**Two-arm space robot: product brief**

**Who and why**
- A student space team wants to practise assembly work in free fall.
- They need two arms with grippers on one round deck that flies on a sounding rocket, works for some minutes, and is tested on a bench first.

**What it must do**
- Each gripper takes any position and angle within reach, at least 400 mm from the shoulder.
- Payload: 0.15 kg an arm, lifted against full gravity with the arm level.
- Any joint makes a quarter turn within 3 s.
- The gripper comes within 5 mm of a commanded point, also in free fall.
- Joint angles are known at power-up, even if somebody moved the arms.
- If power fails on the bench, an arm may sink but not fall freely.
- Students can shorten or rearrange an arm with hand tools.

**What it must fit**
- Deck: 355.6 mm (14 in) across.
- Stowed height: 230 mm above the deck.
- Mass: 11 kg with stop pendant and bench stand.
- Supply: 24 V, 150 W.
- Stereo camera: 90 x 25 x 25 mm, 1/4-20 socket underneath. Its computer is 85 x 56 mm.
- The rocket's integrator supplies the launch restraint.

**Use**
- Bench runs of an hour, in rooms up to 40 °C.
- The whole unit must stand upside down on the bench for work under the deck, without resting on its arms.

**Making and money**
- One robot a year.
- Bought parts and material: 8,000 US dollars.
- The maker is a small sheet-metal and machining shop. It has no gear-cutting or grinding machines, and nothing is spent on tooling for one robot. Students assemble it by hand.

---

**The bench is harder than space**

In free fall the joints only accelerate the arm. On the bench, a level arm sizes everything. I estimate 2.7 kg beyond the shoulder axis, payload included, with its centre 215 mm out: 2.7 x 9.81 x 0.215 = 5.7 N m. Beyond the elbow it is 1.7 kg at 156 mm, or 2.6 N m. The upper arm's roll joint sees the same 2.6 N m when the upper arm is level and the forearm points sideways.

**Folding a 455 mm arm onto a 356 mm deck**

Any position and angle takes six axes. I alternate bend and roll three times. A yaw axis under each shoulder is the usual alternative, but its motor would need the room under the deck where cables and electronics go. The price is reach to the side: the upper arm swings in one plane, and only forearm and hand, 323 mm, get out of it.

A straight arm doesn't fit the deck, so the upper arm stows upright and the forearm lies level, the two arms crossing. Shoulder to elbow and elbow to wrist are 132 mm each, and wrist to grip is 191 mm: 455 mm in all. The elbow's top then lies 39 + 132 + 35 = 206 mm above the deck. Segments of 160 mm would reach further but stow at 234 mm, over the limit. Shorter ones lose their room for the roll motor, which lies inside the link.

**A reducer that a plate shop can make**

Twelve bought precision reducers would take most of the money. Planetary gearheads are cheaper but make each joint long. A cycloidal stage is flat and needs no gear-cutting machine: a lobed disc rolls inside a ring of bought needle rollers. Fifty needles and 49 lobes give 49:1 in a stack 70 mm across and 10.9 mm thick.

The ratio has limits on both sides. At 25:1 the shoulder would have about 4 N m, less than its load. At 49:1, 90 degrees a second is 735 rpm at the motor; doubling the ratio doubles that, and steppers lose torque with speed.

The discs are 450 HB wear steel, which is cut in its hard state, so no heat treatment distorts them. The shoulder's peak is too much for one disc, so shoulder and elbow carry two, set opposite each other, in a 19.5 mm stack. Shared evenly, no disc then takes more than about 5 N m.

**Torque, joint by joint**

Steppers suit a student team: they hold a pose without tuning. Peak torque is holding torque x 49 x 0.75 for gearing x 0.9 for ripple; 0.8 of that is left at speed.

| Joint | Motor, N m | Rated, N m | Needed, N m |
|---|---|---|---|
| Shoulder | 0.30 | 7.9 | 5.7 |
| Arm roll | 0.12 | 3.2 | 2.6 |
| Elbow | 0.18 | 4.8 | 2.6 |
| Forearm roll | 0.06 | 1.6 | under 1 |
| Wrist, at half current | 0.07 | 1.9 | under 1 |
| Tool roll | 0.06 | 1.6 | small |

Each motor has a battery-free multi-turn absolute encoder, so the arm knows its pose at power-up.

**Keeping loads off the motor shafts**

A four-point thin-section bearing of 38.1 mm bore carries each output, including the tilt on roll joints, which have no other support. Bending joints get a second bearing in a cheek across the fork. It slides on its stub axle, so the fork closes by hand and takes up the plates' tolerance.

The motor plate floats in 3.6 mm holes on M3 bolts. A small bearing in the output centres the shaft, and the bolts are tightened while the motor turns slowly. A located plate would bend the shaft by whatever the motor's boss is out of true.

**One fork block, eight times**

To let students rearrange an arm, every roll output and both shoulder feet offer the same face: a 12 mm spigot, two M3 screws and a dowel. The same fork block sits on each, and takes either a bending joint or a claw. One segment can be left out, or a claw moved inward, with hex keys and a small spanner. Sleeve lengths and software must follow.

**Plates rather than solid links**

At one robot a year, laser-cut plate costs no tooling, and the mill is left with fits, recesses and teeth. Each link is two 6.35 mm side plates with two rails between them, open in the middle for the next motor. Milling it from solid would waste most of the block. Aluminium 6061 does for most plates; needle rings, carriers and rails are 7075. Mass rules out steel for the deck, which weighs 1.7 kg in 6.35 mm aluminium and would weigh 5 kg in steel.

**Claw**

A servo turns one finger, and toothed sectors turn the other. At 0.65 N m and 54 mm from the pivot, the two rubber pads share 12 N, so 6 N each. With friction of 0.5 that holds 6 N against the payload's 1.5 N.

**Cables, heat and the stop**

The motor shafts are solid, so cables can't pass through the joints. They run outside in braided sleeves, clipped beside each moving motor and clamped under the deck just before their plugs. Loose loops between pay out as the arm moves.

A folded tray under the deck holds a driver board for each arm. It has 75 slots in the floor and 41 high in the walls, and no fan. Black anodising helps it shed heat.

Twelve holding brakes would add length, mass and cost. Instead, relays close each winding on a capacitor when power goes, and the motor brakes the arm by its own motion. I estimate that a stretched, loaded arm sinks at 25 to 40 degrees a second. The stowed wrists settle into printed notches. At full current the wrist motors that lie on them would reach 86 °C in a 40 °C room. That burns a hand, so their drivers are trimmed to half current, moving or holding: a quarter of the heat, about 52 °C, and still 3.7 / 2 = 1.85 N m. The notches are ASA all the same, because PETG would soften under a motor whose driver is trimmed wrongly. Scaled by watts and surface, encoders left out, from the wrist's 6.1 W on 56 cm², the other motors come to about 65 °C at the tool roll, 88 to 90 at arm roll, elbow and forearm roll, and 92 at the shoulder. Each of these carries a hot-surface label and cools down before anyone touches it: guards would keep the heat in, and don't fit inside the links.

**Turning it over**

Four fibreboard posts, each glued from four laser-cut plies, hold the deck's top 78 mm above the bench and reach 212 mm above it, just past the elbows' 206 mm. The arms must be tied down before the robot is turned over, because unpowered joints would sag out of their rests. The posts are for the bench only.

With both loaded arms stretched forward, the stand alone tips at about 10 degrees, and its rear posts lift first. So each rear post has a foot of 38 mm aluminium angle, bolted through its plies, which is clamped or screwed to the bench before the arms move.

**Assembly and service**

Each joint is built upward from its motor, whose front screws the stack then hides. The output bearing is measured and shims are picked for a 0.03 mm nip. Links are dowelled and bolted, then arms are built from shoulder to claw, with each cheek fitted last. The arms plug into the closed tray from outside, so an arm comes off without opening it.

**Check against the brief**

- Position and angle: missed. Six axes set both, but 400 mm from the shoulder, with 264 mm to the wrist and 191 mm beyond, the gripper leans at most 34 degrees from the line out of the shoulder. The arm gets at most 323 mm out of the upper arm's plane, and the wrist can't point the gripper back along the forearm. Elbow and wrist stop short of their fork blocks, and in some poses the right shoulder meets the wrist cradle at about 49 degrees toward the camera.
- Reach: met in the upper arm's plane, 455 mm; missed to the side, 323 mm out of that plane and, as the elbow stops at 100 degrees, at most 130 + √(191² - 109²) = 287 mm straight out from the shoulder. Can the team work within these limits of angle and reach? A turning joint under each shoulder would give 455 mm all round, but takes the tray's room; more lean takes a longer forearm.
- Payload 0.15 kg: met on calculation at every joint. The arm roll has the least reserve, so that pose is lifted slowly.
- Quarter turn in 3 s: 2 s at the shoulder's 45 degrees a second, plus acceleration; to be tested.
- Within 5 mm: missed in free fall. About 0.65 degree of backlash in each of three bending joints gives 0.0113 x (455 + 323 + 191) = 11 mm. That is the price of gears that go together by hand. Discs and pin holes must fit closer, for under 5 / 969 rad or 0.29 degree a joint, with each zero set in the middle of the play: that leaves half of the 5 mm for other errors. Whether the shop can cut such gears without grinding, and students still fit them by hand, is to be tested. On the bench gravity takes it up one way, and the error left there is to be tested.
- Angles at power-up: met for the twelve arm joints. Missed for the claw: its servo doesn't report its angle, and must give way to one that does.
- Power failure: to be tested for the arm. It isn't held, so nobody reaches under it. Missed for the payload: the claw loses power too, and may drop it. A closing spring must keep the payload in it: 2 x 1.5 N x 0.054 m = 0.16 N m only just does so at a friction of 0.5, so it needs twice that, 0.32 N m, or half of what the servo has for opening. The spring's place beside the fingers, its pull over their 40 degrees and whether it can turn the dead servo's gears have to be worked out.
- Rearranging: met mechanically.
- Deck: met, 355.6 mm.
- Stowed height: met, 206 of 230 mm. The sleeves' loops hang well past the rim and must be tied in for flight.
- Mass: met on estimate, 8.9 to 9.5 of 11 kg; to be weighed.
- Supply: 24 V. With the wrists at half current, holding takes about 68 W in windings, 22 W in drivers and 11 W for computer and camera. The 49 W left for encoders, controllers, moving and gripping is to be tested.
- An hour at 40 °C: to be tested. I estimate 83 °C at the boards against a limit of 85. The encoders sit on motors at up to 92 °C, which their maker must allow.
- Some minutes in flight: not shown. Without air the shoulder motor warms by about 9.6 W x 60 s / (290 g x 0.46 J/g K) = 4 K a minute. The boards' warming has to be worked out for the flight's length, which the team must give.
- Upside down: met only with the arms tied down first, with about 6 mm to spare.
- Camera and computer: met; the printed mount carries one on a 1/4-20 screw, 5.5 mm deep in its socket, and houses the other in a room of 101.5 x 66 mm.
- Cost: not costed; all parts and material must be priced against the 8,000 dollars before release. Plate-cut gears, laser-cut links, steppers and the lack of brakes serve it.

Two more weak spots: a stalled shoulder may load its cam bearings to 590 N against a static rating of about 435, so stalls must stay rare and the shoulder needs stronger cam bearings (trimming its current instead would leave 7.9 x 435 / 590 = 5.8 N m for a load of 5.7); and with both loaded arms stretched forward, the stand tips at about 10 degrees if its rear feet aren't fixed to the bench. The wrist rests lock nothing, so the robot must not fly without the integrator's restraint.

The model that follows doesn't have the claw spring, the reporting servo, the closer gears, the stronger cam bearings, the turning joint or the longer forearm. The first four hold up its release; the last two wait for the team's answer.

design.py (build123d, millimetres) builds the pieces and their assembly, and ends with product, the parts list, where each made piece names the folder of its shop programs. Its other words: bodies: what moves as one, the first standing still; joins: how the copies of a body hold; joints: a tree, each at 0 in the pose drawn; couples: gears, screws, belts and cables; cables: drawn only; order: each copy with the way it comes from, and how far; show: about six seconds of the product at work; beside: lies by the product; yearly: how many are made in a year; spec: the ratings, loads, sizes and flows of such a product; drives: what moves each axis; tools: tool points with their payload. Part 1 of 3:

FILE: design.py
"""Two-arm space robot on a round deck: six cycloidal stepper joints and a claw on each arm."""
from collections import defaultdict
from math import acos, cos, degrees, hypot, pi, radians, sin, tan

from build123d import *


# Stock aluminium plate
THIN, PLATE, THICK = 2.28, 6.35, 9.53
# Screw holes and heads
M2_CLEAR, M3_CLEAR, M4_CLEAR, SCREW_PLAY = 2.2, 3.4, 4.5, 0.4
COUNTERSINK = {2.5: 5.6, 3: 6.72, 4: 7.5}
MOTOR_SCREW_SINK = 0.2  # keeps the heads under the disc that sweeps over them
M3_COUNTERBORE, WASHER_T = 6, 0.5
LEAD_IN = 0.3
REAMED_PRESS, REAMED_SLIP = 0.02, 0.02  # holes for pins are reamed this much under or over size
# Every thread in metal is set with removable threadlocker, and the gears run in low-outgassing grease

# Deck and handling stand
DECK_D, DECK_FLAT, DECK_TOP = 355.6, 171, 78
DECK_UNDER = DECK_TOP - PLATE
POST_ANGLES = (45, 135, 225, 315)
POST_W, POST_H, PLY_T, PLIES = 44, 290, 3.2, 4
POST_BLOCK_W, POST_BLOCK_H = 12.7, 15.9
POST_SCREW_PITCH, POST_SCREW_Z = 16, DECK_UNDER - POST_BLOCK_H / 2
# The rear posts have feet of aluminium angle, to be clamped or screwed to the bench. Every ply has their holes, so that all are alike
POST_FEET, POST_FOOT_LEG, POST_FOOT_T, POST_FOOT_W, BENCH_SCREW_HOLE = POST_ANGLES[:2], 38.1, 3.2, 30, 6.5
POST_FOOT_HOLES = [(side * POST_SCREW_PITCH / 2, 22) for side in (-1, 1)]
DECK_SCREW_PITCH = 15.5
DECK_PORT_D, DECK_PORTS = 22, ((53, -113), (71, -94))
DECK_SPARE_HOLES = {6: ((0, 0),), 5: ((18, 3), (24.5, -32), (31, -67)), 7: ((29, -122), (38, -144))}
DECK_PATTERN_AT, DECK_PATTERN_R = (-2.5, -105), 23

# Joint stack; heights count from the motor's face
STACK_D, RIM_R = 70, 31
SLIM_H = 2 * THIN + PLATE
TWIN_RISE = THIN + PLATE
PILOT_D, PILOT_HOLE, PILOT_H, SHAFT_D, SHAFT_FLAT = 22, 22.03, 2, 5, 2
# The motor plate floats on its bolts: the pilot bearing centres the shaft, and the rim nuts are tightened while the motor turns slowly
FLOAT_HOLE = 3.6
# Two sleeves round a twin stack's rim bolts line up its needle ring with its output bearing
LOCATOR_D, LOCATOR_BORE, LOCATOR_L = 5, 3.2, 14.5

# Cycloidal gearing, 49:1: hard steel discs run on a ring of needle rollers
NEEDLES, NEEDLE_CIRCLE_R, NEEDLE_D, NEEDLE_L, NEEDLE_HOLE = 50, 25.5, 2, 6.3, 2.01
RATIO, ECCENTRIC, FLANK_PLAY, DISC_T = NEEDLES - 1, 0.34, 0.04, 1.9
RING_POCKET_D = 50.7  # opens less than half of each needle's hole, so that the needles stay in
PINS, PIN_D, PIN_R, PIN_Z, PIN_PLAY, PIN_VENT_D = 6, 4, 15.5, 2.65, 0.11, 2
PIN_HOLE, SHORT_PIN_L, LONG_PIN_L = PIN_D + 2 * ECCENTRIC + PIN_PLAY, 6, 12  # the holes take a 3/16 inch oversize reamer
DISC_HOLD_R, DISC_HOLD_ANGLES = 17.5, (30, 150, 210, 330)  # four M4 hold a disc while its bore, pin holes and lobes are cut
# Twin discs are in time when each one's small hole lies wholly inside the other's large one
TIMING_HOLES = {2: (0, PIN_R), 4: (0, -PIN_R)}
CAM_WASHER = (5.2, 9, 0.25)  # between the cam and the motor's boss: it sets the cam's height
CAM_Z, CAM_COLLAR_D, CAM_CHAMFER, TWIN_COLLAR_H, SET_SCREW_D = PILOT_H + CAM_WASHER[2], 11.2, 0.2, 0.4, 2.5
SET_SCREW_Z, TWIN_SET_SCREW_Z, SET_SCREW_L, TWIN_SET_SCREW_L = 8, 11.4, 2.5, 3

# Bearings: bore, outside, width
CAM_BEARING, CAM_FLANGE_D, CAM_FLANGE_T = (10, 15, 3), 16.5, 0.5  # F6700 C3: disc and carrier stop on its flange
TWIN_PILOT_BEARING = (8, 16, 4)  # 618/8
OUTPUT_BEARING = (38.1, 47.625, 4.762)  # four-point thin section, 1.5 inch bore
CHEEK_BEARING = (10, 26, 8)  # 6000-2RS C4
RACEWAY_W, RACEWAY_DEPTH, RACE_GAP = 3, 0.6, 0.03  # the groove by which its balls keep the sliding inner ring
# Only one ring of each bearing is pressed: seats inside the stacks K7, the carrier's journal m5
BEARING_PRESS, JOURNAL_PRESS = 0.01, 0.01
CHEEK_PRESS = 0.03  # seat R6: the fit alone keeps this bearing in, also when the motor has warmed the cheek
CAM_GAP = 0.02  # the cam bearings slide on their eccentrics and are set with retaining compound
# Output seat H7, pilot journal and stub axle g6: carrier and cheek go on and come off by hand, and nothing presses on the motor's shaft
OUTPUT_SLIP, JOURNAL_SLIP, PILOT_FLOAT = 0.01, 0.01, 0.3
OUTPUT_SEAT_D, CAM_D = OUTPUT_BEARING[1] + OUTPUT_SLIP, CAM_BEARING[0] - CAM_GAP
PILOT_BEARING_Z, OUTPUT_Z = 6.5, 5.65
OUTPUT_TOP = OUTPUT_Z + OUTPUT_BEARING[2]
# The output bearing is sold up to 0.127 under its width. Each of its rings lies on a shim, picked from a set to the measured parts,
# so that the cover and the cap spring RING_NIP over it when they are seated. The shims are drawn for a ring of full width
RING_NIP, SHIM_T, SHIM_SET = 0.03, 0.05, (0.01, 0.25)
INNER_SHIM, OUTER_SHIM = (38.5, 41, SHIM_T), (45, 47.5, SHIM_T)
SHIM_Z, CLAMP_Z = OUTPUT_Z - SHIM_T, OUTPUT_TOP - RING_NIP
RING_SEAT_DEPTH = THIN + PLATE - SHIM_Z
COVER_SEAT_D, COVER_SEAT_DEPTH, COVER_HOLE_D = 47.7, CLAMP_Z - THIN - PLATE, 44.6

# Carrier and output cap. The cap seats on the carrier at the screws' circle, so that their preload doesn't dish it
CARRIER_Z, TWIN_CARRIER_Z, CARRIER_TOP, CARRIER_FLANGE_D = 4.9, 9.3, 9.6, 41.4
CARRIER_RECESS_D, TWIN_CARRIER_LIP_D = 17, 14  # room for the orbiting cam bearing; the twin pilot bearing's shoulder
TWIN_PILOT_SINK = 0.1  # the twin pilot bearing stays clear of the cap
CAM_TOP = CARRIER_TOP + 0.6
CAP_D, CAP_SCREW_R = 43, 11
CAP_PILOT_D, CAP_PILOT_H, CAP_POCKET_D, CAP_POCKET_H = 38.05, CLAMP_Z - CARRIER_TOP, 13.5, 1.25
SPIGOT_HOLE, SPIGOT_D, SPIGOT_H = 12, 11.96, 1.5
# A dowel on the screws' circle clocks every output, the tool flange and each arm on the deck
DOWEL_D, DOWEL_L, LONG_DOWEL_L, DOWEL_ANGLE, BLOCK_DOWEL_DEPTH = 3, 12, 16, 45, 4

# Fork: block, cheek and the foot of the bending joint's stack
FORK_W, FORK_GAP, FORK_LIFT, FORK_H = 40, 21, 3, 39
FORK_DROP = FORK_H - FORK_LIFT
FORK_SCREW_X, FORK_SCREW_Z = 15.5, 4.8
CHEEK_LIP_D, CHEEK_COUNTERBORE_H = 23, 3.8
STUB_COLLAR_D, STUB_PRESS = 13, 0.04
STUB_FLOAT = 0.5  # the cheek's bearing slides on the stub, short of the collar, and so takes up the plates' tolerance

# Links: two side plates with two rails between them
LINK_T = 3 * PLATE
LINK_PLAY = (FORK_GAP - LINK_T) / 2
ARM_LINK = dict(length=82, width=44, window=34, rail=28, screw=34)
UPPER_ARM_LINK = ARM_LINK | dict(notch=(21, 23.5))  # width and floor of the room for the arm roll's encoder
WRIST_LINK = dict(length=74, width=50, window=37, rail=24, screw=33)
RAIL_W, RAIL_FOOT_T, RAIL_FOOT_END, RAIL_FILLET = 7, 3.5, 34.5, 2
LINK_SCREW_END, LINK_COUNTERBORE_H = 4, 0.8
LINK_DOWEL_GRIP, LINK_DOWEL_ROOM = 3, 3.5  # blind holes in the idle and the drive plate
ROLL_CAP_H = SLIM_H + FORK_LIFT - CLAMP_Z
BEND_CAP_H = SLIM_H + LINK_PLAY - CLAMP_Z
STUB_H = LINK_PLAY + THICK

# Steppers on NEMA flanges, ordered with shortened, flatted shafts and with battery-free multi-turn absolute encoders,
# which know each joint's angle at power-up
FRAMES = {17: dict(side=42.3, pitch=31, screw=3, tapped=4.5), 14: dict(side=35.2, pitch=26, screw=3, tapped=4), 11: dict(side=28.2, pitch=23, screw=2.5, tapped=2.5)}
ENCODER_D, ENCODER_OUTLET, OUTLET_CHAMFER = 22, (9, 27, 25), 1.5  # the round caps, and the cable outlet of the shoulder motor's square cover
SEAM, ENCODER_BASE_H, COVER_PIP_D = 0.4, 2.5, 2
TIE_SCREW_SINK = 1.5  # the screws on a motor's back lie this deep, and stand proud by their motor's "heads"
HEAT_LABEL, STATOR_SINK = (9, 16, 0.1), 0.2  # the label lies on the stator, below the end caps' faces
MOTORS = {name: FRAMES[size["nema"]] | dict(encoder_d=ENCODER_D, heads=0, current=1) | size for name, size in {
    "Shoulder": dict(nema=17, corners=(4, 5), length=35, front=10, rear=8, encoder=21, shaft=18.6, torque=0.3, amps=1.0, winding=(4.8, 7), grams=290),
    # The long high-torque type; its encoder lies in a notch of the link's plates
    "Arm roll": dict(nema=11, corners=(1.5, 4), length=45, front=7, rear=8, encoder=13, encoder_d=20, shaft=10, torque=0.12, amps=1.0, winding=(3.5, 3), grams=185),
    "Elbow": dict(nema=14, corners=(2, 4.5), length=35, front=7, rear=9, heads=0.5, encoder=15.5, shaft=18.6, torque=0.18, amps=1.0, winding=(3.5, 4.5), grams=195),
    "Roll": dict(nema=11, corners=(1.5, 4), length=31, front=7, rear=8, heads=1, encoder=15.5, shaft=10, torque=0.06, amps=0.67, winding=(5.6, 4.2), grams=125),
    # Its driver is trimmed to half current, so that it doesn't burn a hand
    "Wrist": dict(nema=14, corners=(3, 3), length=31, front=7, rear=7, heads=1, encoder=15.5, shaft=10, torque=0.14, amps=0.8, current=0.5, winding=(4.8, 5), grams=170),
    # Its encoder lies in the deep rear cap
    "Tool": dict(nema=14, corners=(2, 4.5), length=35, front=10, rear=15, encoder=0, shaft=10, torque=0.06, amps=0.6, winding=(5, 4), grams=140),
}.items()}
# The drivers' sine peaks at 1.41 times the rated current, which gives the holding torque. Gearing and microstep ripple take their shares
# of it for a joint's peak torque, and the fall with speed a further share for its rated torque
EFFICIENCY, RIPPLE, AT_SPEED = 0.75, 0.9, 0.8

# Claw
FINGER_MODULE, FINGER_TEETH, FINGER_BACKLASH, TOOTH_ROOT_R = 1.5, 18, 0.1, 0.82
DRIVEN_TEETH, IDLE_TEETH = (160, 5), (150, 6)  # angle of the first, and count
FINGER_X, FINGER_Z = FINGER_MODULE * FINGER_TEETH / 2, 52
CLAW_AT, CLAW_R, CLAW_W, CLAW_GAP = (-5.5, 38), 25, 7, 0.2
# Each fingertip carries a jaw plate with a ribbed rubber pad
JAW_W, JAW_L, JAW_Y, JAW_SCREW_PITCH, JAW_THREAD_H, PAD_T, PAD_RIB = 20, 18, 54, 9, 7, 3, 3
TIP_X, TIP_T, TIP_Y = CLAW_GAP / 2 + PAD_T + THIN - FINGER_X, 6, 46
CLAW_OPEN, CLAW_RANGE = 2, 40
CLAW_FRAME_W, CLAW_FRAME_TOP, CLAW_FRAME_R, CLAW_FRAME_WAIST = 54, 80, 4, 13
PALM_W, PALM_DEPTH = 22, 3  # the V into which the hooks draw a bar
CLAW_WINDOW = (16, 26, 30)  # width, height, middle
AXLE_END_D, AXLE_SEAT_D, AXLE_BODY_D, AXLE_PLAY, AXLE_PRESS, AXLE_FLOAT = 4, 6, 8, 0.04, 0.025, 0.1
# Low-profile servo of the standard 40 x 20 case, with a metal disc horn
SERVO_L, SERVO_W, SERVO_AXIS, SERVO_UP, SERVO_DOWN = 40.4, 20, 10.1, 10, 15.5
SERVO_EARS, SERVO_EAR_T, SERVO_HOLES = 54.5, 2.5, (49.5, 10)
HORN_D, HORN_T, HORN_TOP, HORN_SCREW_R = 20, 3.7, 16.6, 7
FINGER_Y = HORN_TOP - SERVO_EAR_T - PLATE - FORK_GAP / 2
SERVO_Z = FINGER_Z + SERVO_AXIS - SERVO_L / 2
SERVO_RATED, SERVO_STALL = 0.65, 2
TOOL_Z, PAYLOAD = FINGER_Z + JAW_Y, 0.15
BAND_T, BAND_W = 2, 12

# Wrist rests: when power is cut, the lowest edge of each stowed wrist's motor settles half a millimetre into a V notch.
# They carry the arms on the bench and don't lock them; a launch restraint belongs to the rocket's integration
REST_AT, REST_TURN, REST_D, REST_H, REST_SET_SCREW_Z, REST_HEX, REST_NECK = (-30, -127), -26.5, 10, 54, 46, 6.35, 2
REST_ROD_L, REST_BORE, REST_BORE_H, REST_THREAD_H = 57, 5, 14, 10
# A notch: the middle of its root, and its heading, slope and lean
NOTCH_DEPTH = 4
NOTCH_RELIEF, HEAD_RELIEF_AT, CRADLE_RELIEF_AT = (5.5, 1.2), (0, 5), (-3, 5)  # room in one flank for the motor's screw head
HEAD_NOTCH, HEAD_W, HEAD_L, HEAD_SOCKET_H, HEAD_PLAY = ((0, 3.85, 3.35), 0, -3, -3.5), 11, 15.5, 5, 0.3  # from the rod's end
CRADLE_NOTCH, CRADLE_R, CRADLE_T, CRADLE_H = ((50.5, -26.7, 106.9), -60.5, 6, 0.5), 6.5, 6, 18  # from the camera mount's foot
CRADLE_SCREWS, CRADLE_INSERT = ((8, 102), (20, 102), (14, 58)), (3, 4, 4)

# Stereo camera on its mount, which also houses the camera's computer
CAMERA_W, CAMERA_H, CAMERA_D, CAMERA_FACE = 90, 25, 25, (84, 19)
CAMERA_LENSES = ((-33, 9), (-12, 14), (17, 9), (32, 7))
TRIPOD_D, TRIPOD_PITCH, TRIPOD_DEPTH = 6.35, 1.27, 6.5  # 1/4-20 UNC socket
MOUNT_AT, MOUNT_W, MOUNT_D, MOUNT_H, MOUNT_R = (16.5, 122), 79, 30, 123, 7
MOUNT_FOOT_W, MOUNT_FOOT_H, MOUNT_SCREW_PITCH = 89, 20, 60
MOUNT_BLEND, MOUNT_SEAM_Z, MOUNT_SEAM = 2, 106, 0.8  # the rounded brow, and the V groove across the front below it
MOUNT_WALL, MOUNT_ROOM_W, MOUNT_FLOOR, MOUNT_ROOF = 3.5, 66, 11, 10.5
MOUNT_BOSS_D, MOUNT_BOSS_H, MOUNT_PILOT_D, MOUNT_PILOT_H = 5.5, 4, 1.9, 6
MOUNT_PLUG_ROOM = 30  # a gap in the floor, for the camera's plug and two fingers
COMPUTER, COMPUTER_HOLES, COMPUTER_Z = (56, 85, 1.5), (49, 58), 65.5
HEADER_AT, HEADER_PITCH, HEADER_PIN, HEADER_BASE_H, HEADER_PLUG_H = (COMPUTER_HOLES[0] / 2, 10), 2.54, 0.64, 2.5, 14  # 2 x 20 pin header
USB_A, USB_A_Z, USB_A_GRIP = (12, 4.5, 9), 13, (15, 9, 18)  # USB-A shell: width, height, depth
USB_C, USB_C_X, USB_C_GRIP = (8.3, 2.5, 6.5), 30, (12, 6.5, 18)  # USB-C

# Electronics tray under the deck
TRAY_W, TRAY_L, TRAY_H, TRAY_T, TRAY_Y = 200, 170, 45, 1.52, 25
TRAY_BEND = 2 * TRAY_T
TRAY_INSET, TRAY_FLANGE, TRAY_END_H, TRAY_SCREW_HOLE = 1.5, 15, 44, 4
TRAY_SCREWS = [(side * (TRAY_W / 2 + 9), y) for side in (-1, 1) for y in (-45, 45)]
VENT_W, VENT_L, VENT_PITCH, VENT_Z = 6, 14, 12, 31  # slots too narrow for a finger
VENTS_ACROSS, VENTS_ALONG, FLOOR_VENT_YS = 15, 13, (-50, -30, 10, 30, 70)
TRAY_ANODISE_UM = 15  # dyed black, to take up and give off the drivers' heat
PANEL_HOLE, PANEL_Z, NOMINAL_PANEL, GX_PLUG_L = 16.2, 24, 2, 39  # GX16 sockets in the rear wall
PANEL_SOCKETS = {"Stop socket": dict(x=-55, pins=4), "Computer socket": dict(x=-4, pins=8), "Inlet": dict(x=60, pins=6)}
BOARD_W, BOARD_L, BOARD_T, BOARD_HOLES, BOARD_HOLE_D, STANDOFF_H, STANDOFF_D = 96, 140, 1.6, (83, 131), 3.2, 8, 4.2
BOARD_X, BOARD_Y, BOARD_MID_HOLE = 49, -10, (-31, 0)
# Supply, stop loop and computer link have a socket of another series each (VH, PH, XH), so that no plug fits the wrong one
SUPPLY_AT, LOOP_AT, LINK_AT, INNER_SOCKET_H, LOOP_PITCH = (42, -50), (43, -16), (43, 20), 8, 2
# Latching 2.5 mm sockets on each board's outer edge, behind windows in the tray's side walls: contacts in a row, and rows
MOTOR_SOCKET, SERVO_SOCKET, CONTACT_PITCH, PEG_HOLE, PEG_X = (5, 2), (3, 1), 2.5, 1.7, 3.25
SOCKET_YS, SOCKET_DEPTH, SOCKET_WALL, SOCKET_PLAY, SOCKET_KEY = (-52, -34, -16, 16, 34, 52), 9.6, 0.7, 0.1, 1.2
PLUG_NOSE, PLUG_BODY, PLUG_L, LATCH_W, LATCH_T, LATCH_X, LATCH_BARB = 6.8, 10, 24, 3, 0.9, 4.5, 0.7
WINDOW_PLAY, WINDOW_H = 1, 12
CONTROLLER_AT, USB_WINDOW_W = (23, 42.5), 14  # a window in the end wall before each controller's USB socket
SLEEVE_D, LEAD_D, USB_D, SERVO_LEAD_D, ROUND_LEAD_D = 10, 1.6, 4, 2.5, 6

# Strain relief: a comb under the deck squeezes every sleeve just before its plug, and a P-clip each one that moves beside its motor
SLEEVE_GRIP_D, SERVO_GRIP_D = 9.5, 2.2
CLIP_W, CLIP_T, CLIP_REACH, CLIP_STUB = 10, 1.2, 11, 10  # the sleeve's axis from the screw, and its mouth from the clip's middle
PILLAR_M, PILLAR_L, PILLAR_AF, PILLAR_DEPTH = 3, 15, 5.5, 7.5  # thread, length, width across flats, thread depth from each end
COMB_X, COMB_T, COMB_L, COMB_STRAP_H, COMB_FLARE, COMB_SCREW_YS = 135, 12, 132, 12, 1, (-61, -25, 25, 61)

# Stop and reset buttons in a pendant on a 2 m lead; it lies beyond the arms' reach, or the operator holds it
PENDANT_AT, PENDANT, PENDANT_BASE_H, PENDANT_GLAND = (420, 220), (68, 106, 53), 27, (20, 22)
COIL_X, COIL_R, COIL_TURNS = 130, 60, 4
STOP_Y, STOP_HEAD, STOP_RISE, STOP_TRAVEL, RESET_Y, RESET_TRAVEL = -20, (40, 19), 39, 5, 26, 3
COLLAR_D, COLLAR_H, BUTTON_STEM_D = 29.5, 11, 18

# The arms: where each shoulder stands and heads, the stowed angle of each axis, and the way each motor's leads leave
AXES = ("shoulder", "arm roll", "elbow", "forearm roll", "wrist", "tool roll")
AXIS_MOTORS = ("Shoulder", "Arm roll", "Elbow", "Roll", "Wrist", "Tool")
TRAVEL = (90, 150, 100, 150, 93, 180)  # degrees each way; elbow and wrist end just short of their fork blocks
SPEED = (45, 60, 60, 90, 90, 90)  # degrees a second
ARMS = {
    "left": dict(at=(-120, -47), heading=214.5, pose=(0, 119, 93, 221.5, -90, 105), leads=(180, 90, 0, 90, -90, 90), way_out=[[0, 0, 150]]),
    "right": dict(at=(118, -41), heading=139, pose=(3.5, -19.5, 92.5, 225.5, -90, 153), leads=(0, 90, 0, 90, -90, 90), way_out=[[0, 0, 16], [150, 140, 0]]),
}
ROLL_ZERO = (0, 45, 0, 180, 0, 180)  # the middle of each axis's travel

UP = (Align.CENTER, Align.CENTER, Align.MIN)
DOWN = (Align.CENTER, Align.CENTER, Align.MAX)
FLIP, ON_EDGE = Rot(180, 0, 0), Rot(90, 0, 0)


def polar(r, angle, centre=(0, 0)):
    return centre[0] + r * cos(radians(angle)), centre[1] + r * sin(radians(angle))


def circle_of(r, count, start=0):
    return [polar(r, start + 360 * k / count) for k in range(count)]


def grid_of(w, h, centre=(0, 0)):
    return [(centre[0] + i * w / 2, centre[1] + j * h / 2) for i in (-1, 1) for j in (-1, 1)]


def at_height(points, z):
    return [(x, y, z) for x, y in points]


def with_lead_in(d):
    """The sizes of a fitting hole with a chamfered mouth."""
    return dict(radius=d / 2, counter_sink_radius=d / 2 + LEAD_IN, counter_sink_angle=90)


def from_below(points, z=0):
    """Places for holes that enter the underside."""
    return Locations(*[Pos(x, y, z) * FLIP for x, y in points])


def half_section(*points):
    """The half section of a round piece, from (radius, height) corners."""
    with BuildSketch(Plane.XZ) as section:
        Polygon(*points, align=None)
    return section.sketch


RIM_HOLES = circle_of(RIM_R, 4)
FOOT_HOLES = [(side * FORK_SCREW_X, FORK_SCREW_Z - FORK_DROP) for side in (-1, 1)]
CAP_HOLES = circle_of(CAP_SCREW_R, 4)
BLOCK_HOLES = CAP_HOLES[::2]
LOCATOR_HOLES = RIM_HOLES[::2]
PIN_HOLES = circle_of(PIN_R, PINS)
DISC_HOLD_HOLES = [polar(DISC_HOLD_R, angle) for angle in DISC_HOLD_ANGLES]
NEEDLE_HOLES = circle_of(NEEDLE_CIRCLE_R, NEEDLES)
DOWEL_AT = polar(CAP_SCREW_R, DOWEL_ANGLE)


# ---------------------------------------------------------------- joint stacks

def rim_holes(footed):
    return RIM_HOLES[:3] if footed else RIM_HOLES


def bolt_holes(footed):
    return rim_holes(footed) + (FOOT_HOLES if footed else [])


def stack_outline(footed, hole=M3_CLEAR):
    """Every layer of a stack has this outline; a bending joint's has a foot for the fork."""
    with BuildSketch() as outline:
        Circle(STACK_D / 2)
        if footed:
            Rectangle(FORK_W, FORK_DROP, align=(Align.CENTER, Align.MAX))
        with Locations(*bolt_holes(footed)):
            Circle(hole / 2, mode=Mode.SUBTRACT)
    return outline.sketch


def motor_holes(motor):
    return grid_of(MOTORS[motor]["pitch"], MOTORS[motor]["pitch"])


def motor_plate(motor, footed):
    screw = MOTORS[motor]["screw"]
    with BuildPart() as plate:
        extrude(stack_outline(footed, FLOAT_HOLE), amount=THIN)
        with Locations(FLIP):
            CounterSinkHole(**with_lead_in(PILOT_HOLE))  # NEMA centring boss
        with Locations(*at_height(motor_holes(motor), THIN)):
            CounterSinkHole((screw + SCREW_PLAY) / 2, COUNTERSINK[screw] / 2 + MOTOR_SCREW_SINK, counter_sink_angle=90)
    return plate.part


def make_shoulder_motor_plate():
    return motor_plate("Shoulder", True)


def make_bend_motor_plate():
    return motor_plate("Elbow", True)


def make_roll_motor_plate():
    return motor_plate("Roll", False)


def make_tool_motor_plate():
    return motor_plate("Tool", False)


def gear_ring(footed, seated):
    """A single disc's ring holds the output bearing too, on a web over the disc."""
    with BuildPart() as ring:
        extrude(stack_outline(footed), amount=PLATE)
        Cylinder(RING_POCKET_D / 2, CARRIER_Z - THIN if seated else PLATE, align=UP, mode=Mode.SUBTRACT)
        with Locations(*NEEDLE_HOLES):
            Hole(NEEDLE_HOLE / 2)
        if seated:
            Hole(COVER_HOLE_D / 2)
            with Locations((0, 0, PLATE)):
                CounterSinkHole(**with_lead_in(OUTPUT_SEAT_D), depth=RING_SEAT_DEPTH)
        else:
            with Locations(*LOCATOR_HOLES):
                Hole((LOCATOR_D + REAMED_SLIP) / 2)
    return ring.part


def make_roll_ring():
    return gear_ring(False, True)


def make_wrist_ring():
    return gear_ring(True, True)


def make_twin_ring():
    return gear_ring(True, False)


def make_separator():
    with BuildPart() as plate:
        extrude(stack_outline(True), amount=THIN)
        Hole(CAP_D / 2)
        with Locations(*LOCATOR_HOLES):
            Hole((LOCATOR_D + SCREW_PLAY) / 2)
    return plate.part


def make_bearing_ring():
    with BuildPart() as ring:
        extrude(stack_outline(True), amount=PLATE)
        Hole(COVER_HOLE_D / 2)
        with Locations((0, 0, PLATE)):
            CounterSinkHole(**with_lead_in(OUTPUT_SEAT_D), depth=RING_SEAT_DEPTH)
        with Locations(*LOCATOR_HOLES):
            Hole((LOCATOR_D - REAMED_PRESS) / 2)
    return ring.part


def make_locating_sleeve():
    with BuildPart() as sleeve:
        Cylinder(LOCATOR_D / 2, LOCATOR_L, align=UP)
        chamfer(sleeve.edges().sort_by(Axis.Z)[0], LEAD_IN)
        Hole(LOCATOR_BORE / 2)
    return sleeve.part


def cover(footed):
    with BuildPart() as plate:
        extrude(stack_outline(footed), amount=THIN)
        Hole(COVER_HOLE_D / 2)
        Cylinder(COVER_SEAT_D / 2, COVER_SEAT_DEPTH, align=UP, mode=Mode.SUBTRACT)
        with Locations(*at_height(rim_holes(footed), THIN)):
            CounterSinkHole(M3_CLEAR / 2, COUNTERSINK[3] / 2, counter_sink_angle=90)
    return plate.part


def make_roll_cover():
    return cover(False)


def make_bend_cover():
    return cover(True)


def flank(turn):
    """A point of the disc's outline, `turn` lobes round from the root on +x."""
    t = 2 * pi * turn / RATIO
    x, y = NEEDLE_CIRCLE_R * cos(t) - ECCENTRIC * cos(NEEDLES * t), NEEDLE_CIRCLE_R * sin(t) - ECCENTRIC * sin(NEEDLES * t)
    dx = ECCENTRIC * NEEDLES * sin(NEEDLES * t) - NEEDLE_CIRCLE_R * sin(t)
    dy = NEEDLE_CIRCLE_R * cos(t) - ECCENTRIC * NEEDLES * cos(NEEDLES * t)
    inward = (NEEDLE_D / 2 + FLANK_PLAY) / hypot(dx, dy)
    return x - inward * dy, y + inward * dx


def make_cycloid_disc():
    with BuildPart() as disc:
        with BuildSketch():
            with BuildLine():
                for lobe in range(RATIO):
                    Spline(*[flank(lobe + k / 16) for k in range(17)])
            make_face()
        extrude(amount=DISC_T)
        with Locations(FLIP):
            CounterSinkHole(**with_lead_in(CAM_BEARING[1] - BEARING_PRESS))
        with Locations(*at_height(PIN_HOLES, DISC_T)):
            CounterSinkHole(**with_lead_in(PIN_HOLE))
        with Locations(*DISC_HOLD_HOLES):
            Hole(M4_CLEAR / 2)
        for d, spot in TIMING_HOLES.items():
            with Locations(spot):
                Hole(d / 2)
    return disc.part


JOURNAL_D, JOURNAL_Z = CAM_BEARING[0] - JOURNAL_SLIP, PILOT_BEARING_Z - PILOT_FLOAT


def make_cam():
    """Eccentric, collar, and a journal for the pilot bearing; z counts from the motor's face."""
    width = CAM_BEARING[2]
    with BuildPart() as cam:
        with Locations((ECCENTRIC, 0, CAM_Z)):
            Cylinder(CAM_D / 2, width, align=UP)
        chamfer(cam.faces().sort_by(Axis.Z)[0].edges(), CAM_CHAMFER)
        with Locations((0, 0, CAM_Z + width)):
            Cylinder(CAM_COLLAR_D / 2, JOURNAL_Z - CAM_Z - width, align=UP)
            Cylinder(JOURNAL_D / 2, CAM_TOP - CAM_Z - width, align=UP)
        chamfer(cam.faces().sort_by(Axis.Z)[-1].edges(), CAM_CHAMFER)
        with from_below([(0, 0)], CAM_Z):
            CounterSinkHole(**with_lead_in(SHAFT_D))
        with Locations(Plane.YZ * Pos(0, SET_SCREW_Z)):
            Cylinder(SET_SCREW_D / 2, CAM_D, align=UP, mode=Mode.SUBTRACT)
    return cam.part


TWIN_UPPER_Z, TWIN_PILOT_Z = CAM_Z + CAM_BEARING[2] + TWIN_COLLAR_H, CARRIER_TOP + TWIN_RISE - TWIN_PILOT_BEARING[2] - TWIN_PILOT_SINK
TWIN_JOURNAL_D, TWIN_JOURNAL_Z = TWIN_PILOT_BEARING[0] - JOURNAL_SLIP, TWIN_PILOT_Z - PILOT_FLOAT


def make_twin_cam():
    """Two opposed eccentrics with a collar between them, and the pilot journal."""
    width = CAM_BEARING[2]
    with BuildPart() as cam:
        with Locations((-ECCENTRIC, 0, CAM_Z)):
            Cylinder(CAM_D / 2, width, align=UP)
        chamfer(cam.faces().sort_by(Axis.Z)[0].edges(), CAM_CHAMFER)
        with Locations((0, 0, CAM_Z + width)):
            Cylinder(CAM_COLLAR_D / 2, TWIN_COLLAR_H, align=UP)
        with Locations((ECCENTRIC, 0, TWIN_UPPER_Z)):
            Cylinder(CAM_D / 2, TWIN_JOURNAL_Z - TWIN_UPPER_Z, align=UP)
        chamfer(cam.faces().sort_by(Axis.Z)[-1].edges(), CAM_CHAMFER)
        with Locations((0, 0, TWIN_JOURNAL_Z)):
            Cylinder(TWIN_JOURNAL_D / 2, CAM_TOP + TWIN_RISE - TWIN_JOURNAL_Z, align=UP)
        chamfer(cam.faces().sort_by(Axis.Z)[-1].edges(), CAM_CHAMFER)
        with from_below([(0, 0)], CAM_Z):
            CounterSinkHole(**with_lead_in(SHAFT_D))
        with Locations(Plane.YZ * Pos(0, TWIN_SET_SCREW_Z)):
            Cylinder(SET_SCREW_D / 2, CAM_D, align=UP, mode=Mode.SUBTRACT)
    return cam.part


def carrier_sections(twin):
    """Outside and bore, each from the top down. The pilot bearing goes into a twin carrier from above, and into a single one from below."""
    rise, bottom = (TWIN_RISE, TWIN_CARRIER_Z) if twin else (0, CARRIER_Z)
    flange, seat, shoulder, top = CARRIER_FLANGE_D / 2, (OUTPUT_BEARING[0] + JOURNAL_PRESS) / 2, SHIM_Z + rise, CARRIER_TOP + rise
    outside = [(seat - LEAD_IN, top), (seat, top - LEAD_IN), (seat, shoulder), (flange, shoulder), (flange, bottom)]
    if twin:
        bore, lip = (TWIN_PILOT_BEARING[1] - BEARING_PRESS) / 2, TWIN_CARRIER_LIP_D / 2
        return outside, [(bore + LEAD_IN, top), (bore, top - LEAD_IN), (bore, TWIN_PILOT_Z), (lip, TWIN_PILOT_Z), (lip, bottom)]
    bore, recess, floor = (CAM_BEARING[1] - BEARING_PRESS) / 2, CARRIER_RECESS_D / 2, PILOT_BEARING_Z + CAM_FLANGE_T
    return outside, [(bore, top), (bore, floor + LEAD_IN), (bore + LEAD_IN, floor), (recess, floor), (recess, bottom)]


def pin_depth(twin):
    """The output pins are pressed to the floors of their holes."""
    return PIN_Z + LONG_PIN_L - TWIN_CARRIER_Z if twin else PIN_Z + SHORT_PIN_L - CARRIER_Z


def carrier(twin):
    outside, bore = carrier_sections(twin)
    bottom = outside[-1][1]
    with BuildPart() as part:
        revolve(half_section(*outside, *reversed(bore)), Axis.Z)
        with from_below(PIN_HOLES, bottom):
            CounterSinkHole(**with_lead_in(PIN_D - REAMED_PRESS), depth=pin_depth(twin))
            Hole(PIN_VENT_D / 2)
        with from_below([DOWEL_AT], bottom):
            CounterSinkHole(**with_lead_in(DOWEL_D - REAMED_PRESS))
        with Locations(*CAP_HOLES):
            Hole(3 / 2)  # tapped M3
    return part.part


def make_carrier():
    return carrier(twin=False)


def make_twin_carrier():
    return carrier(twin=True)


def cap_section(height):
    """z = 0 bears on the output bearing's inner ring, and the pilot's end on the carrier."""
    pocket, spigot = CAP_POCKET_H - CAP_PILOT_H, height + SPIGOT_H
    return [(0, pocket), (CAP_POCKET_D / 2, pocket), (CAP_POCKET_D / 2, -CAP_PILOT_H), (CAP_PILOT_D / 2, -CAP_PILOT_H), (CAP_PILOT_D / 2, 0),
            (CAP_D / 2, 0), (CAP_D / 2, height - LEAD_IN), (CAP_D / 2 - LEAD_IN, height), (SPIGOT_D / 2, height),
            (SPIGOT_D / 2, spigot - LEAD_IN), (SPIGOT_D / 2 - LEAD_IN, spigot), (0, spigot)]


def make_roll_cap():
    with BuildPart() as cap:
        revolve(half_section(*cap_section(ROLL_CAP_H)), Axis.Z)
        with Locations(*BLOCK_HOLES):
            Hole(M3_CLEAR / 2)
        with Locations(*at_height(CAP_HOLES[1::2], ROLL_CAP_H)):
            CounterSinkHole(M3_CLEAR / 2, COUNTERSINK[3] / 2, counter_sink_angle=90)
        with from_below([DOWEL_AT], -CAP_PILOT_H):
            CounterSinkHole(**with_lead_in(DOWEL_D + REAMED_SLIP))
    return cap.part


def make_bend_cap():
    with BuildPart() as cap:
        revolve(half_section(*cap_section(BEND_CAP_H)), Axis.Z)
        with Locations(*CAP_HOLES):
            Hole(M3_CLEAR / 2)
        with from_below([DOWEL_AT], -CAP_PILOT_H):
            CounterSinkHole(**with_lead_in(DOWEL_D + REAMED_SLIP))
    return cap.part


# ---------------------------------------------------------------- forks and links

def make_shoulder_foot():
    """Centres the shoulder's fork on the deck."""
    with BuildPart() as foot:
        with Locations((0, 0, -SPIGOT_H)):
            Cylinder(SPIGOT_D / 2, FORK_LIFT + 2 * SPIGOT_H, align=UP)
        chamfer(foot.edges().filter_by(GeomType.CIRCLE), LEAD_IN)
        Cylinder(CAP_D / 2, FORK_LIFT, align=UP)
        with Locations(*BLOCK_HOLES):
            Hole(M3_CLEAR / 2)
        with from_below([DOWEL_AT]):
            CounterSinkHole(**with_lead_in(DOWEL_D + REAMED_SLIP))
    return foot.part


def make_fork_block():
    with BuildPart() as block:
        Box(FORK_W, FORK_GAP, THICK, align=UP)
        with Locations(FLIP):
            CounterSinkHole(**with_lead_in(SPIGOT_HOLE))
        with from_below([DOWEL_AT]):
            CounterSinkHole(**with_lead_in(DOWEL_D + REAMED_SLIP), depth=BLOCK_DOWEL_DEPTH)
        with Locations(*BLOCK_HOLES):
            Hole(M3_CLEAR / 2)
        with Locations(Plane.XZ):
            with Locations((-FORK_SCREW_X, FORK_SCREW_Z), (FORK_SCREW_X, FORK_SCREW_Z)):
                Hole(M3_CLEAR / 2)
    return block.part


def make_cheek():
    _, outside, width = CHEEK_BEARING
    with BuildPart() as cheek:
        with BuildSketch():
            Circle(FORK_W / 2)
            Rectangle(FORK_W, FORK_DROP, align=(Align.CENTER, Align.MAX))
        extrude(amount=THICK)
        Hole(CHEEK_LIP_D / 2)
        with Locations((0, 0, THICK)):
            CounterSinkHole(**with_lead_in(outside - CHEEK_PRESS), depth=width)
        with Locations(*at_height(FOOT_HOLES, THICK)):
            CounterBoreHole(M3_CLEAR / 2, M3_COUNTERBORE / 2, CHEEK_COUNTERBORE_H)
    return cheek.part


def stub_section():
    bore, _, width = CHEEK_BEARING
    seat, journal, collar = (bore + STUB_PRESS) / 2, (bore - JOURNAL_SLIP) / 2, STUB_COLLAR_D / 2
    shoulder, end = STUB_H - width - STUB_FLOAT, STUB_H
    return [(0, -PLATE), (seat - LEAD_IN, -PLATE), (seat, LEAD_IN - PLATE), (seat, 0), (collar, 0), (collar, shoulder),
            (journal, shoulder), (journal, end - LEAD_IN), (journal - LEAD_IN, end), (0, end)]


def make_stub_axle():
    with BuildPart() as stub:
        revolve(half_section(*stub_section()), Axis.Z)
    return stub.part


def link_screws(link):
    first, last = link["screw"], link["length"] - LINK_SCREW_END
    return [(side * (link["width"] - RAIL_W) / 2, y) for side in (1, -1) for y in (first, (first + last) / 2, last)]


def link_dowels(link):
    """Midway between each rail's first two screws; they keep the stub axle in line with the drive's spigot."""
    screws = link_screws(link)
    return [(x, (y + next_y) / 2) for (x, y), (_, next_y) in (screws[:2], screws[3:5])]


def link_outline(link):
    """A side plate: round at the joint, forked round the next joint's motor."""
    with BuildSketch() as outline:
        Circle(link["width"] / 2)
        Rectangle(link["width"], link["length"], align=(Align.CENTER, Align.MIN))
        with Locations((0, link["window"])):
            Rectangle(link["width"] - 2 * RAIL_W, link["length"], align=(Align.CENTER, Align.MIN), mode=Mode.SUBTRACT)
        if "notch" in link:
            width, floor = link["notch"]
            with Locations((0, floor)):
                Rectangle(width, link["length"], align=(Align.CENTER, Align.MIN), mode=Mode.SUBTRACT)
        with Locations(*link_screws(link)):
            Circle(M2_CLEAR / 2, mode=Mode.SUBTRACT)
    return outline.sketch


def drive_plate(link):
    with BuildPart() as plate:
        extrude(link_outline(link), amount=PLATE)
        with Locations(FLIP):
            CounterSinkHole(**with_lead_in(SPIGOT_HOLE))
        with Locations(*at_height(CAP_HOLES, PLATE)):
            CounterBoreHole(M3_CLEAR / 2, M3_COUNTERBORE / 2, LINK_COUNTERBORE_H)
        with from_below([DOWEL_AT]):
            CounterSinkHole(**with_lead_in(DOWEL_D + REAMED_SLIP))
        with Locations(*at_height(link_dowels(link), PLATE)):
            CounterSinkHole(**with_lead_in(DOWEL_D + REAMED_SLIP), depth=LINK_DOWEL_ROOM)
    return plate.part


def idle_plate(link):
    with BuildPart() as plate:
        extrude(link_outline(link), amount=PLATE)
        with Locations((0, 0, PLATE)):
            CounterSinkHole(**with_lead_in(CHEEK_BEARING[0]))
        with Locations(*CAP_HOLES):
            Hole(M3_COUNTERBORE / 2)  # lets the drive plate's screws and their key through
        with from_below(link_dowels(link)):
            CounterSinkHole(**with_lead_in(DOWEL_D - REAMED_PRESS), depth=LINK_DOWEL_GRIP)
    return plate.part


def rail(link):
    inner, outer, end = link["width"] / 2 - RAIL_W, link["width"] / 2, link["length"]
    with BuildPart() as part:
        with BuildSketch() as outline:
            Polygon((inner, link["rail"]), (outer, link["rail"]), (outer, end - RAIL_FOOT_T), (RAIL_FOOT_END, end - RAIL_FOOT_T),
                    (RAIL_FOOT_END, end), (inner, end), align=None)
            fillet(outline.vertices().sort_by_distance((outer, end - RAIL_FOOT_T))[0], RAIL_FILLET)
        extrude(amount=PLATE)
        with Locations(*link_screws(link)[:3]):
            Hole(M2_CLEAR / 2)
        with Locations(link_dowels(link)[0]):
            Hole((DOWEL_D + REAMED_SLIP) / 2)
        with Locations(Plane.XZ.offset(-end) * Pos(RIM_R, PLATE / 2)):
            Hole(M3_CLEAR / 2)
    return part.part


def make_upper_arm_drive_plate():
    return drive_plate(UPPER_ARM_LINK)


def make_upper_arm_idle_plate():
    return idle_plate(UPPER_ARM_LINK)


def make_arm_drive_plate():
    return drive_plate(ARM_LINK)


def make_arm_idle_plate():
    return idle_plate(ARM_LINK)


def make_arm_rail():
    return rail(ARM_LINK)


def make_wrist_drive_plate():
    return drive_plate(WRIST_LINK)


def make_wrist_idle_plate():
    return idle_plate(WRIST_LINK)


def make_wrist_rail():
    return rail(WRIST_LINK)


# ---------------------------------------------------------------- claw

CLAW_FOOT_HOLES = [(side * FORK_SCREW_X, FORK_LIFT + FORK_SCREW_Z) for side in (-1, 1)]
SERVO_SCREWS = grid_of(SERVO_HOLES[1], SERVO_HOLES[0], (-FINGER_X, SERVO_Z))
AXLE_AT = (FINGER_X, FINGER_Z)
HORN_HOLES = circle_of(HORN_SCREW_R, 2, 90)
JAW_HOLES = [(0, side * JAW_SCREW_PITCH / 2) for side in (-1, 1)]
JAW_SEAT = Pos(TIP_X, JAW_Y, PLATE / 2) * Rot(0, -90, 0)  # on a finger; z points to the other one
TOOTH_ROOT = FINGER_X - 1.25 * FINGER_MODULE

def claw_frame_outline():
    foot, head = FORK_W / 2, CLAW_FRAME_W / 2
    with BuildSketch() as outline:
        Polygon((-foot, FORK_LIFT), (foot, FORK_LIFT), (head, CLAW_FRAME_WAIST), (head, CLAW_FRAME_TOP), (-head, CLAW_FRAME_TOP),
                (-head, CLAW_FRAME_WAIST), align=None)
        fillet(outline.vertices().group_by(Axis.Y)[-1], CLAW_FRAME_R)
        Polygon((-PALM_W / 2, CLAW_FRAME_TOP), (0, CLAW_FRAME_TOP - PALM_DEPTH), (PALM_W / 2, CLAW_FRAME_TOP), align=None, mode=Mode.SUBTRACT)
        with Locations(*CLAW_FOOT_HOLES):
            Circle(M3_CLEAR / 2, mode=Mode.SUBTRACT)
        with Locations(AXLE_AT):
            Circle(AXLE_END_D / 2, mode=Mode.SUBTRACT)
        with Locations((FINGER_X, CLAW_WINDOW[2])):
            RectangleRounded(CLAW_WINDOW[0], CLAW_WINDOW[1], CLAW_FRAME_R, mode=Mode.SUBTRACT)
    return outline.sketch


def make_servo_plate():
    with BuildPart() as plate:
        extrude(claw_frame_outline(), amount=PLATE)
        with Locations((-FINGER_X, SERVO_Z)):
            Box(SERVO_W + 0.6, SERVO_L + 0.6, PLATE, align=UP, mode=Mode.SUBTRACT)  # standard servo case
        with Locations(*SERVO_SCREWS):
            Hole(4 / 2)  # tapped M4
    return plate.part


def make_claw_cover():
    with BuildPart() as plate:
        extrude(claw_frame_outline(), amount=THIN)
        with BuildSketch():
            with Locations((-FINGER_X, CLAW_WINDOW[2])):
                RectangleRounded(CLAW_WINDOW[0], CLAW_WINDOW[1], CLAW_FRAME_R)
        extrude(amount=THIN, mode=Mode.SUBTRACT)
    return plate.part


def tooth_outline():
    """One involute tooth on +x, 20 degrees pressure angle."""
    base, tip = FINGER_X * cos(radians(20)), FINGER_X + FINGER_MODULE
    involute = lambda r: tan(acos(base / r)) - acos(base / r)
    half = lambda r: degrees((pi * FINGER_MODULE - FINGER_BACKLASH * 2) / (4 * FINGER_X) + involute(FINGER_X) - involute(r))
    with BuildSketch() as tooth:
        with BuildLine():
            for side in (-1, 1):
                Line((0, 0), polar(base, side * half(base)))
                ThreePointArc(*[polar(r, side * half(r)) for r in (base, FINGER_X, tip)])
            Line(polar(tip, -half(tip)), polar(tip, half(tip)))
        make_face()
    return tooth.sketch


def finger_outline(first_tooth, teeth):
    """Pivot at the origin, a toothed sector toward the other finger at -x, and the hooked claw along +y."""
    inner_r = CLAW_R - CLAW_W
    outer_end, inner_end = (polar(r, degrees(acos((x - CLAW_AT[0]) / r)), CLAW_AT) for r, x in ((CLAW_R, TIP_X), (inner_r, TIP_X + TIP_T)))
    with BuildSketch() as outline:
        Circle(TOOTH_ROOT)
        with PolarLocations(0, teeth, first_tooth, teeth * 360 / FINGER_TEETH):
            add(tooth_outline())
        fillet(outline.vertices().filter_by(lambda v: abs(hypot(v.X, v.Y) - TOOTH_ROOT) < 0.01 and v.X < 0), TOOTH_ROOT_R)
        with BuildLine():
            ThreePointArc(polar(CLAW_R, -20, CLAW_AT), polar(CLAW_R, 45, CLAW_AT), outer_end)
            Polyline(outer_end, (TIP_X, TIP_Y), (TIP_X + TIP_T, TIP_Y), inner_end)
            ThreePointArc(inner_end, polar(inner_r, 0, CLAW_AT), polar(inner_r, -70, CLAW_AT))
            Polyline(polar(inner_r, -70, CLAW_AT), polar(TOOTH_ROOT, 110), polar(TOOTH_ROOT, -15), polar(CLAW_R, -20, CLAW_AT))
        make_face()
        fillet(outline.vertices().sort_by_distance(inner_end)[0], RAIL_FILLET)
    return outline.sketch


def make_driven_finger():
    with BuildPart() as finger:
        extrude(finger_outline(*DRIVEN_TEETH), amount=PLATE, dir=(0, 0, 1))
        Hole(M3_COUNTERBORE / 2)  # reaches the horn's screw
        with Locations(*HORN_HOLES):
            Hole(M3_CLEAR / 2)
        with Locations(*[JAW_SEAT * Pos(spot) for spot in JAW_HOLES]):
            Hole(2.5 / 2, JAW_THREAD_H)  # tapped M2.5
    return finger.part


def make_idle_finger():
    with BuildPart() as finger:
        extrude(finger_outline(*IDLE_TEETH), amount=PLATE, dir=(0, 0, 1))
        with Locations((0, 0, PLATE)):
            CounterSinkHole(**with_lead_in(AXLE_SEAT_D))
        with Locations(*[JAW_SEAT * Pos(spot) for spot in JAW_HOLES]):
            Hole(2.5 / 2, JAW_THREAD_H)  # tapped M2.5
    return finger.part


def make_jaw():
    with BuildPart() as jaw:
        Box(JAW_W, JAW_L, THIN, align=UP)
        with Locations(*at_height(JAW_HOLES, THIN)):
            CounterSinkHole((2.5 + SCREW_PLAY) / 2, COUNTERSINK[2.5] / 2, counter_sink_angle=90)
    return jaw.part


def axle_section():
    """z = 0 lies midway between the claw's two plates."""
    end, seat, body, gap = (AXLE_END_D - AXLE_PLAY) / 2, (AXLE_SEAT_D + AXLE_PRESS) / 2, AXLE_BODY_D / 2, FORK_GAP / 2 - AXLE_FLOAT
    low, high = -FORK_GAP / 2 - PLATE, FORK_GAP / 2 + THIN
    return [(0, low), (end - LEAD_IN, low), (end, low + LEAD_IN), (end, -gap), (body, -gap), (body, FINGER_Y), (seat, FINGER_Y),
            (seat, gap - LEAD_IN), (seat - LEAD_IN, gap), (end, gap), (end, high - LEAD_IN), (end - LEAD_IN, high), (0, high)]


def make_finger_axle():
    with BuildPart() as axle:
        revolve(half_section(*axle_section()), Axis.Z)
    return axle.part


# ---------------------------------------------------------------- deck, stand and fittings

POST_BLOCK_R = DECK_FLAT - POST_BLOCK_W / 2
DECK_SCREWS = [polar(t, a + 90, polar(POST_BLOCK_R, a)) for a in POST_ANGLES for t in (-DECK_SCREW_PITCH, 0, DECK_SCREW_PITCH)]
MOUNT_SCREWS = [(side * MOUNT_SCREW_PITCH / 2, MOUNT_D / 2) for side in (-1, 1)]
DECK_TAPPED = [polar(side * CAP_SCREW_R, arm["heading"], arm["at"]) for arm in ARMS.values() for side in (-1, 1)]
DECK_TAPPED += [(x, y + TRAY_Y) for x, y in TRAY_SCREWS]
COMB_Y, COMB_SCREWS = TRAY_Y + BOARD_Y, [(0, y) for y in COMB_SCREW_YS]
DECK_TAPPED += [(side * COMB_X, COMB_Y + y) for side in (-1, 1) for y in COMB_SCREW_YS]
SHOULDER_SPOTS = [arm["at"] for arm in ARMS.values()]
DECK_DOWELS = [polar(CAP_SCREW_R, arm["heading"] + DOWEL_ANGLE, arm["at"]) for arm in ARMS.values()]
DECK_M4_HOLES = [REST_AT, *[(x + MOUNT_AT[0], y + MOUNT_AT[1]) for x, y in MOUNT_SCREWS]]
DECK_PATTERN = [polar(DECK_PATTERN_R, a, DECK_PATTERN_AT) for a in (0, 90, 180, 270)]


def make_deck():
    with BuildPart() as deck:
        with BuildSketch():
            Circle(DECK_D / 2)
            Rectangle(2 * DECK_FLAT, 2 * DECK_FLAT, rotation=POST_ANGLES[0], mode=Mode.INTERSECT)
        extrude(amount=PLATE)
        for d, spots in ((DECK_PORT_D, DECK_PORTS), *DECK_SPARE_HOLES.items(), (M3_CLEAR, DECK_PATTERN), (M4_CLEAR, DECK_M4_HOLES), (3, DECK_TAPPED)):
            with Locations(*spots):
                Hole(d / 2)
        with Locations(*at_height(SHOULDER_SPOTS, PLATE)):
            CounterSinkHole(**with_lead_in(SPIGOT_HOLE))
        with Locations(*at_height(DECK_DOWELS, PLATE)):
            CounterSinkHole(**with_lead_in(DOWEL_D - REAMED_PRESS))
        with Locations(*at_height(DECK_SCREWS, PLATE)):
            CounterSinkHole(M4_CLEAR / 2, COUNTERSINK[4] / 2, counter_sink_angle=90)
    return deck.part


def make_post_ply():
    with BuildPart() as ply:
        Box(POST_W, POST_H, PLY_T, align=(Align.CENTER, Align.MIN, Align.MIN))
        with Locations((-POST_SCREW_PITCH / 2, POST_SCREW_Z), (POST_SCREW_PITCH / 2, POST_SCREW_Z), *POST_FOOT_HOLES):
            Hole(M3_CLEAR / 2)
    return ply.part


def make_post_block():
    with BuildPart() as block:
        Box(POST_W, POST_BLOCK_W, POST_BLOCK_H)
        with GridLocations(DECK_SCREW_PITCH, 0, 3, 1):
            Hole(4 / 2)  # tapped M4
        with Locations(Plane.XZ):
            with GridLocations(POST_SCREW_PITCH, 0, 2, 1):
                Hole(3 / 2)  # tapped M3
    return block.part


def make_post_foot():
    """It stands against a post's outer face on z = 0; y is up, and the leg on the bench points outward."""
    leg, thick = POST_FOOT_LEG, POST_FOOT_T
    with BuildPart() as foot:
        with BuildSketch(Plane.YZ) as outline:
            Polygon((0, 0), (leg, 0), (leg, thick), (thick, thick), (thick, leg), (0, leg), align=None)
            fillet(outline.vertices().sort_by_distance((thick, thick))[0], RAIL_FILLET)
        extrude(amount=POST_FOOT_W / 2, both=True)
        with Locations(*POST_FOOT_HOLES):
            Hole(M3_CLEAR / 2)
        with Locations(Plane.XZ * Pos(0, leg * 0.6)):
            Hole(BENCH_SCREW_HOLE / 2)
    return foot.part


def make_rest_socket():
    with BuildPart() as socket:
        Cylinder(REST_D / 2, REST_H, align=UP)
        chamfer(socket.edges().filter_by(GeomType.CIRCLE), LEAD_IN)
        Cylinder(4 / 2, REST_THREAD_H, align=UP, mode=Mode.SUBTRACT)  # tapped M4
        with Locations((0, 0, REST_H)):
            Hole(REST_BORE / 2, REST_BORE_H)
        with Locations(Plane.YZ * Pos(0, REST_SET_SCREW_Z)):
            Cylinder(SET_SCREW_D / 2, REST_D, align=UP, mode=Mode.SUBTRACT)
    return socket.part


def make_rest_rod():
    """Hexagon bar on a round stem; z = 0 is the stem's end."""
    stem = REST_BORE_H + REST_NECK
    with BuildPart() as rod:
        Cylinder((REST_BORE - AXLE_PLAY) / 2, stem, align=UP)
        chamfer(rod.edges().sort_by(Axis.Z)[0], LEAD_IN)
        with BuildSketch(Plane.XY.offset(stem)):
            RegularPolygon(REST_HEX / 2, 6, major_radius=False)
        extrude(amount=REST_ROD_L)
    return rod.part


def notch_frame(root, heading, slope, lean):
    """The notch is the quarter between this frame's +y and +z."""
    return Pos(root) * Rot(0, 0, heading) * Rot(0, -slope, 0) * Rot(45 + lean, 0, 0)


def make_rest_head():
    """Keyed on the rod's hexagon, whose end lies on z = 0."""
    top = HEAD_NOTCH[0][2] + NOTCH_DEPTH
    with BuildPart() as head:
        with Locations((0, (HEAD_L - HEAD_W) / 2, -HEAD_SOCKET_H)):
            Box(HEAD_W, HEAD_L, HEAD_SOCKET_H + top, align=UP)
        fillet(head.edges().filter_by(Axis.Z), 2)
        with BuildSketch():
            RegularPolygon((REST_HEX + HEAD_PLAY) / 2, 6, major_radius=False)
        extrude(amount=-HEAD_SOCKET_H, mode=Mode.SUBTRACT)
        with Locations(notch_frame(*HEAD_NOTCH)):
            Box(2 * HEAD_L, HEAD_L, HEAD_L, align=(Align.CENTER, Align.MIN, Align.MIN), mode=Mode.SUBTRACT)
        with Locations(notch_frame(*HEAD_NOTCH) * ON_EDGE * Pos(HEAD_RELIEF_AT)):
            Cylinder(NOTCH_RELIEF[0] / 2, 2 * NOTCH_RELIEF[1], mode=Mode.SUBTRACT)
    return head.part


def make_wrist_cradle():
    """The right wrist's rest: a bracket on the camera mount's side, in the mount's coordinates."""
    (x, y, z), side, back = CRADLE_NOTCH[0], MOUNT_W / 2, CRADLE_SCREWS[1][0] + CRADLE_T
    neck, foot = z + NOTCH_DEPTH - CRADLE_H, CRADLE_SCREWS[2][1] - CRADLE_T
    with BuildPart() as cradle:
        with BuildSketch(Plane.YZ.offset(side)):  # a gusset down to the third screw takes the overhang's moment
            Polygon((y, neck), (CRADLE_SCREWS[0][0], foot), (back, foot), (back, neck), align=None)
        extrude(amount=CRADLE_T)
        with BuildSketch(Plane.XY.offset(neck)):
            Polygon((side, back), (side, y), (x + CRADLE_R, y), (side + CRADLE_T, 0), (side + CRADLE_T, back), align=None)
            with Locations((x, y)):
                Circle(CRADLE_R)
        extrude(amount=CRADLE_H)
        with Locations(notch_frame(*CRADLE_NOTCH)):
            Box(3 * CRADLE_R, CRADLE_H, CRADLE_H, align=(Align.CENTER, Align.MIN, Align.MIN), mode=Mode.SUBTRACT)
        with Locations(notch_frame(*CRADLE_NOTCH) * Pos(CRADLE_RELIEF_AT)):
            Cylinder(NOTCH_RELIEF[0] / 2, 2 * NOTCH_RELIEF[1], mode=Mode.SUBTRACT)
        with Locations(*[Plane.YZ * Pos(spot) for spot in CRADLE_SCREWS]):
            Cylinder(M3_CLEAR / 2, MOUNT_W, align=UP, mode=Mode.SUBTRACT)
    return cradle.part


COMPUTER_SCREWS = grid_of(*COMPUTER_HOLES, (0, COMPUTER_Z + HEADER_AT[1]))
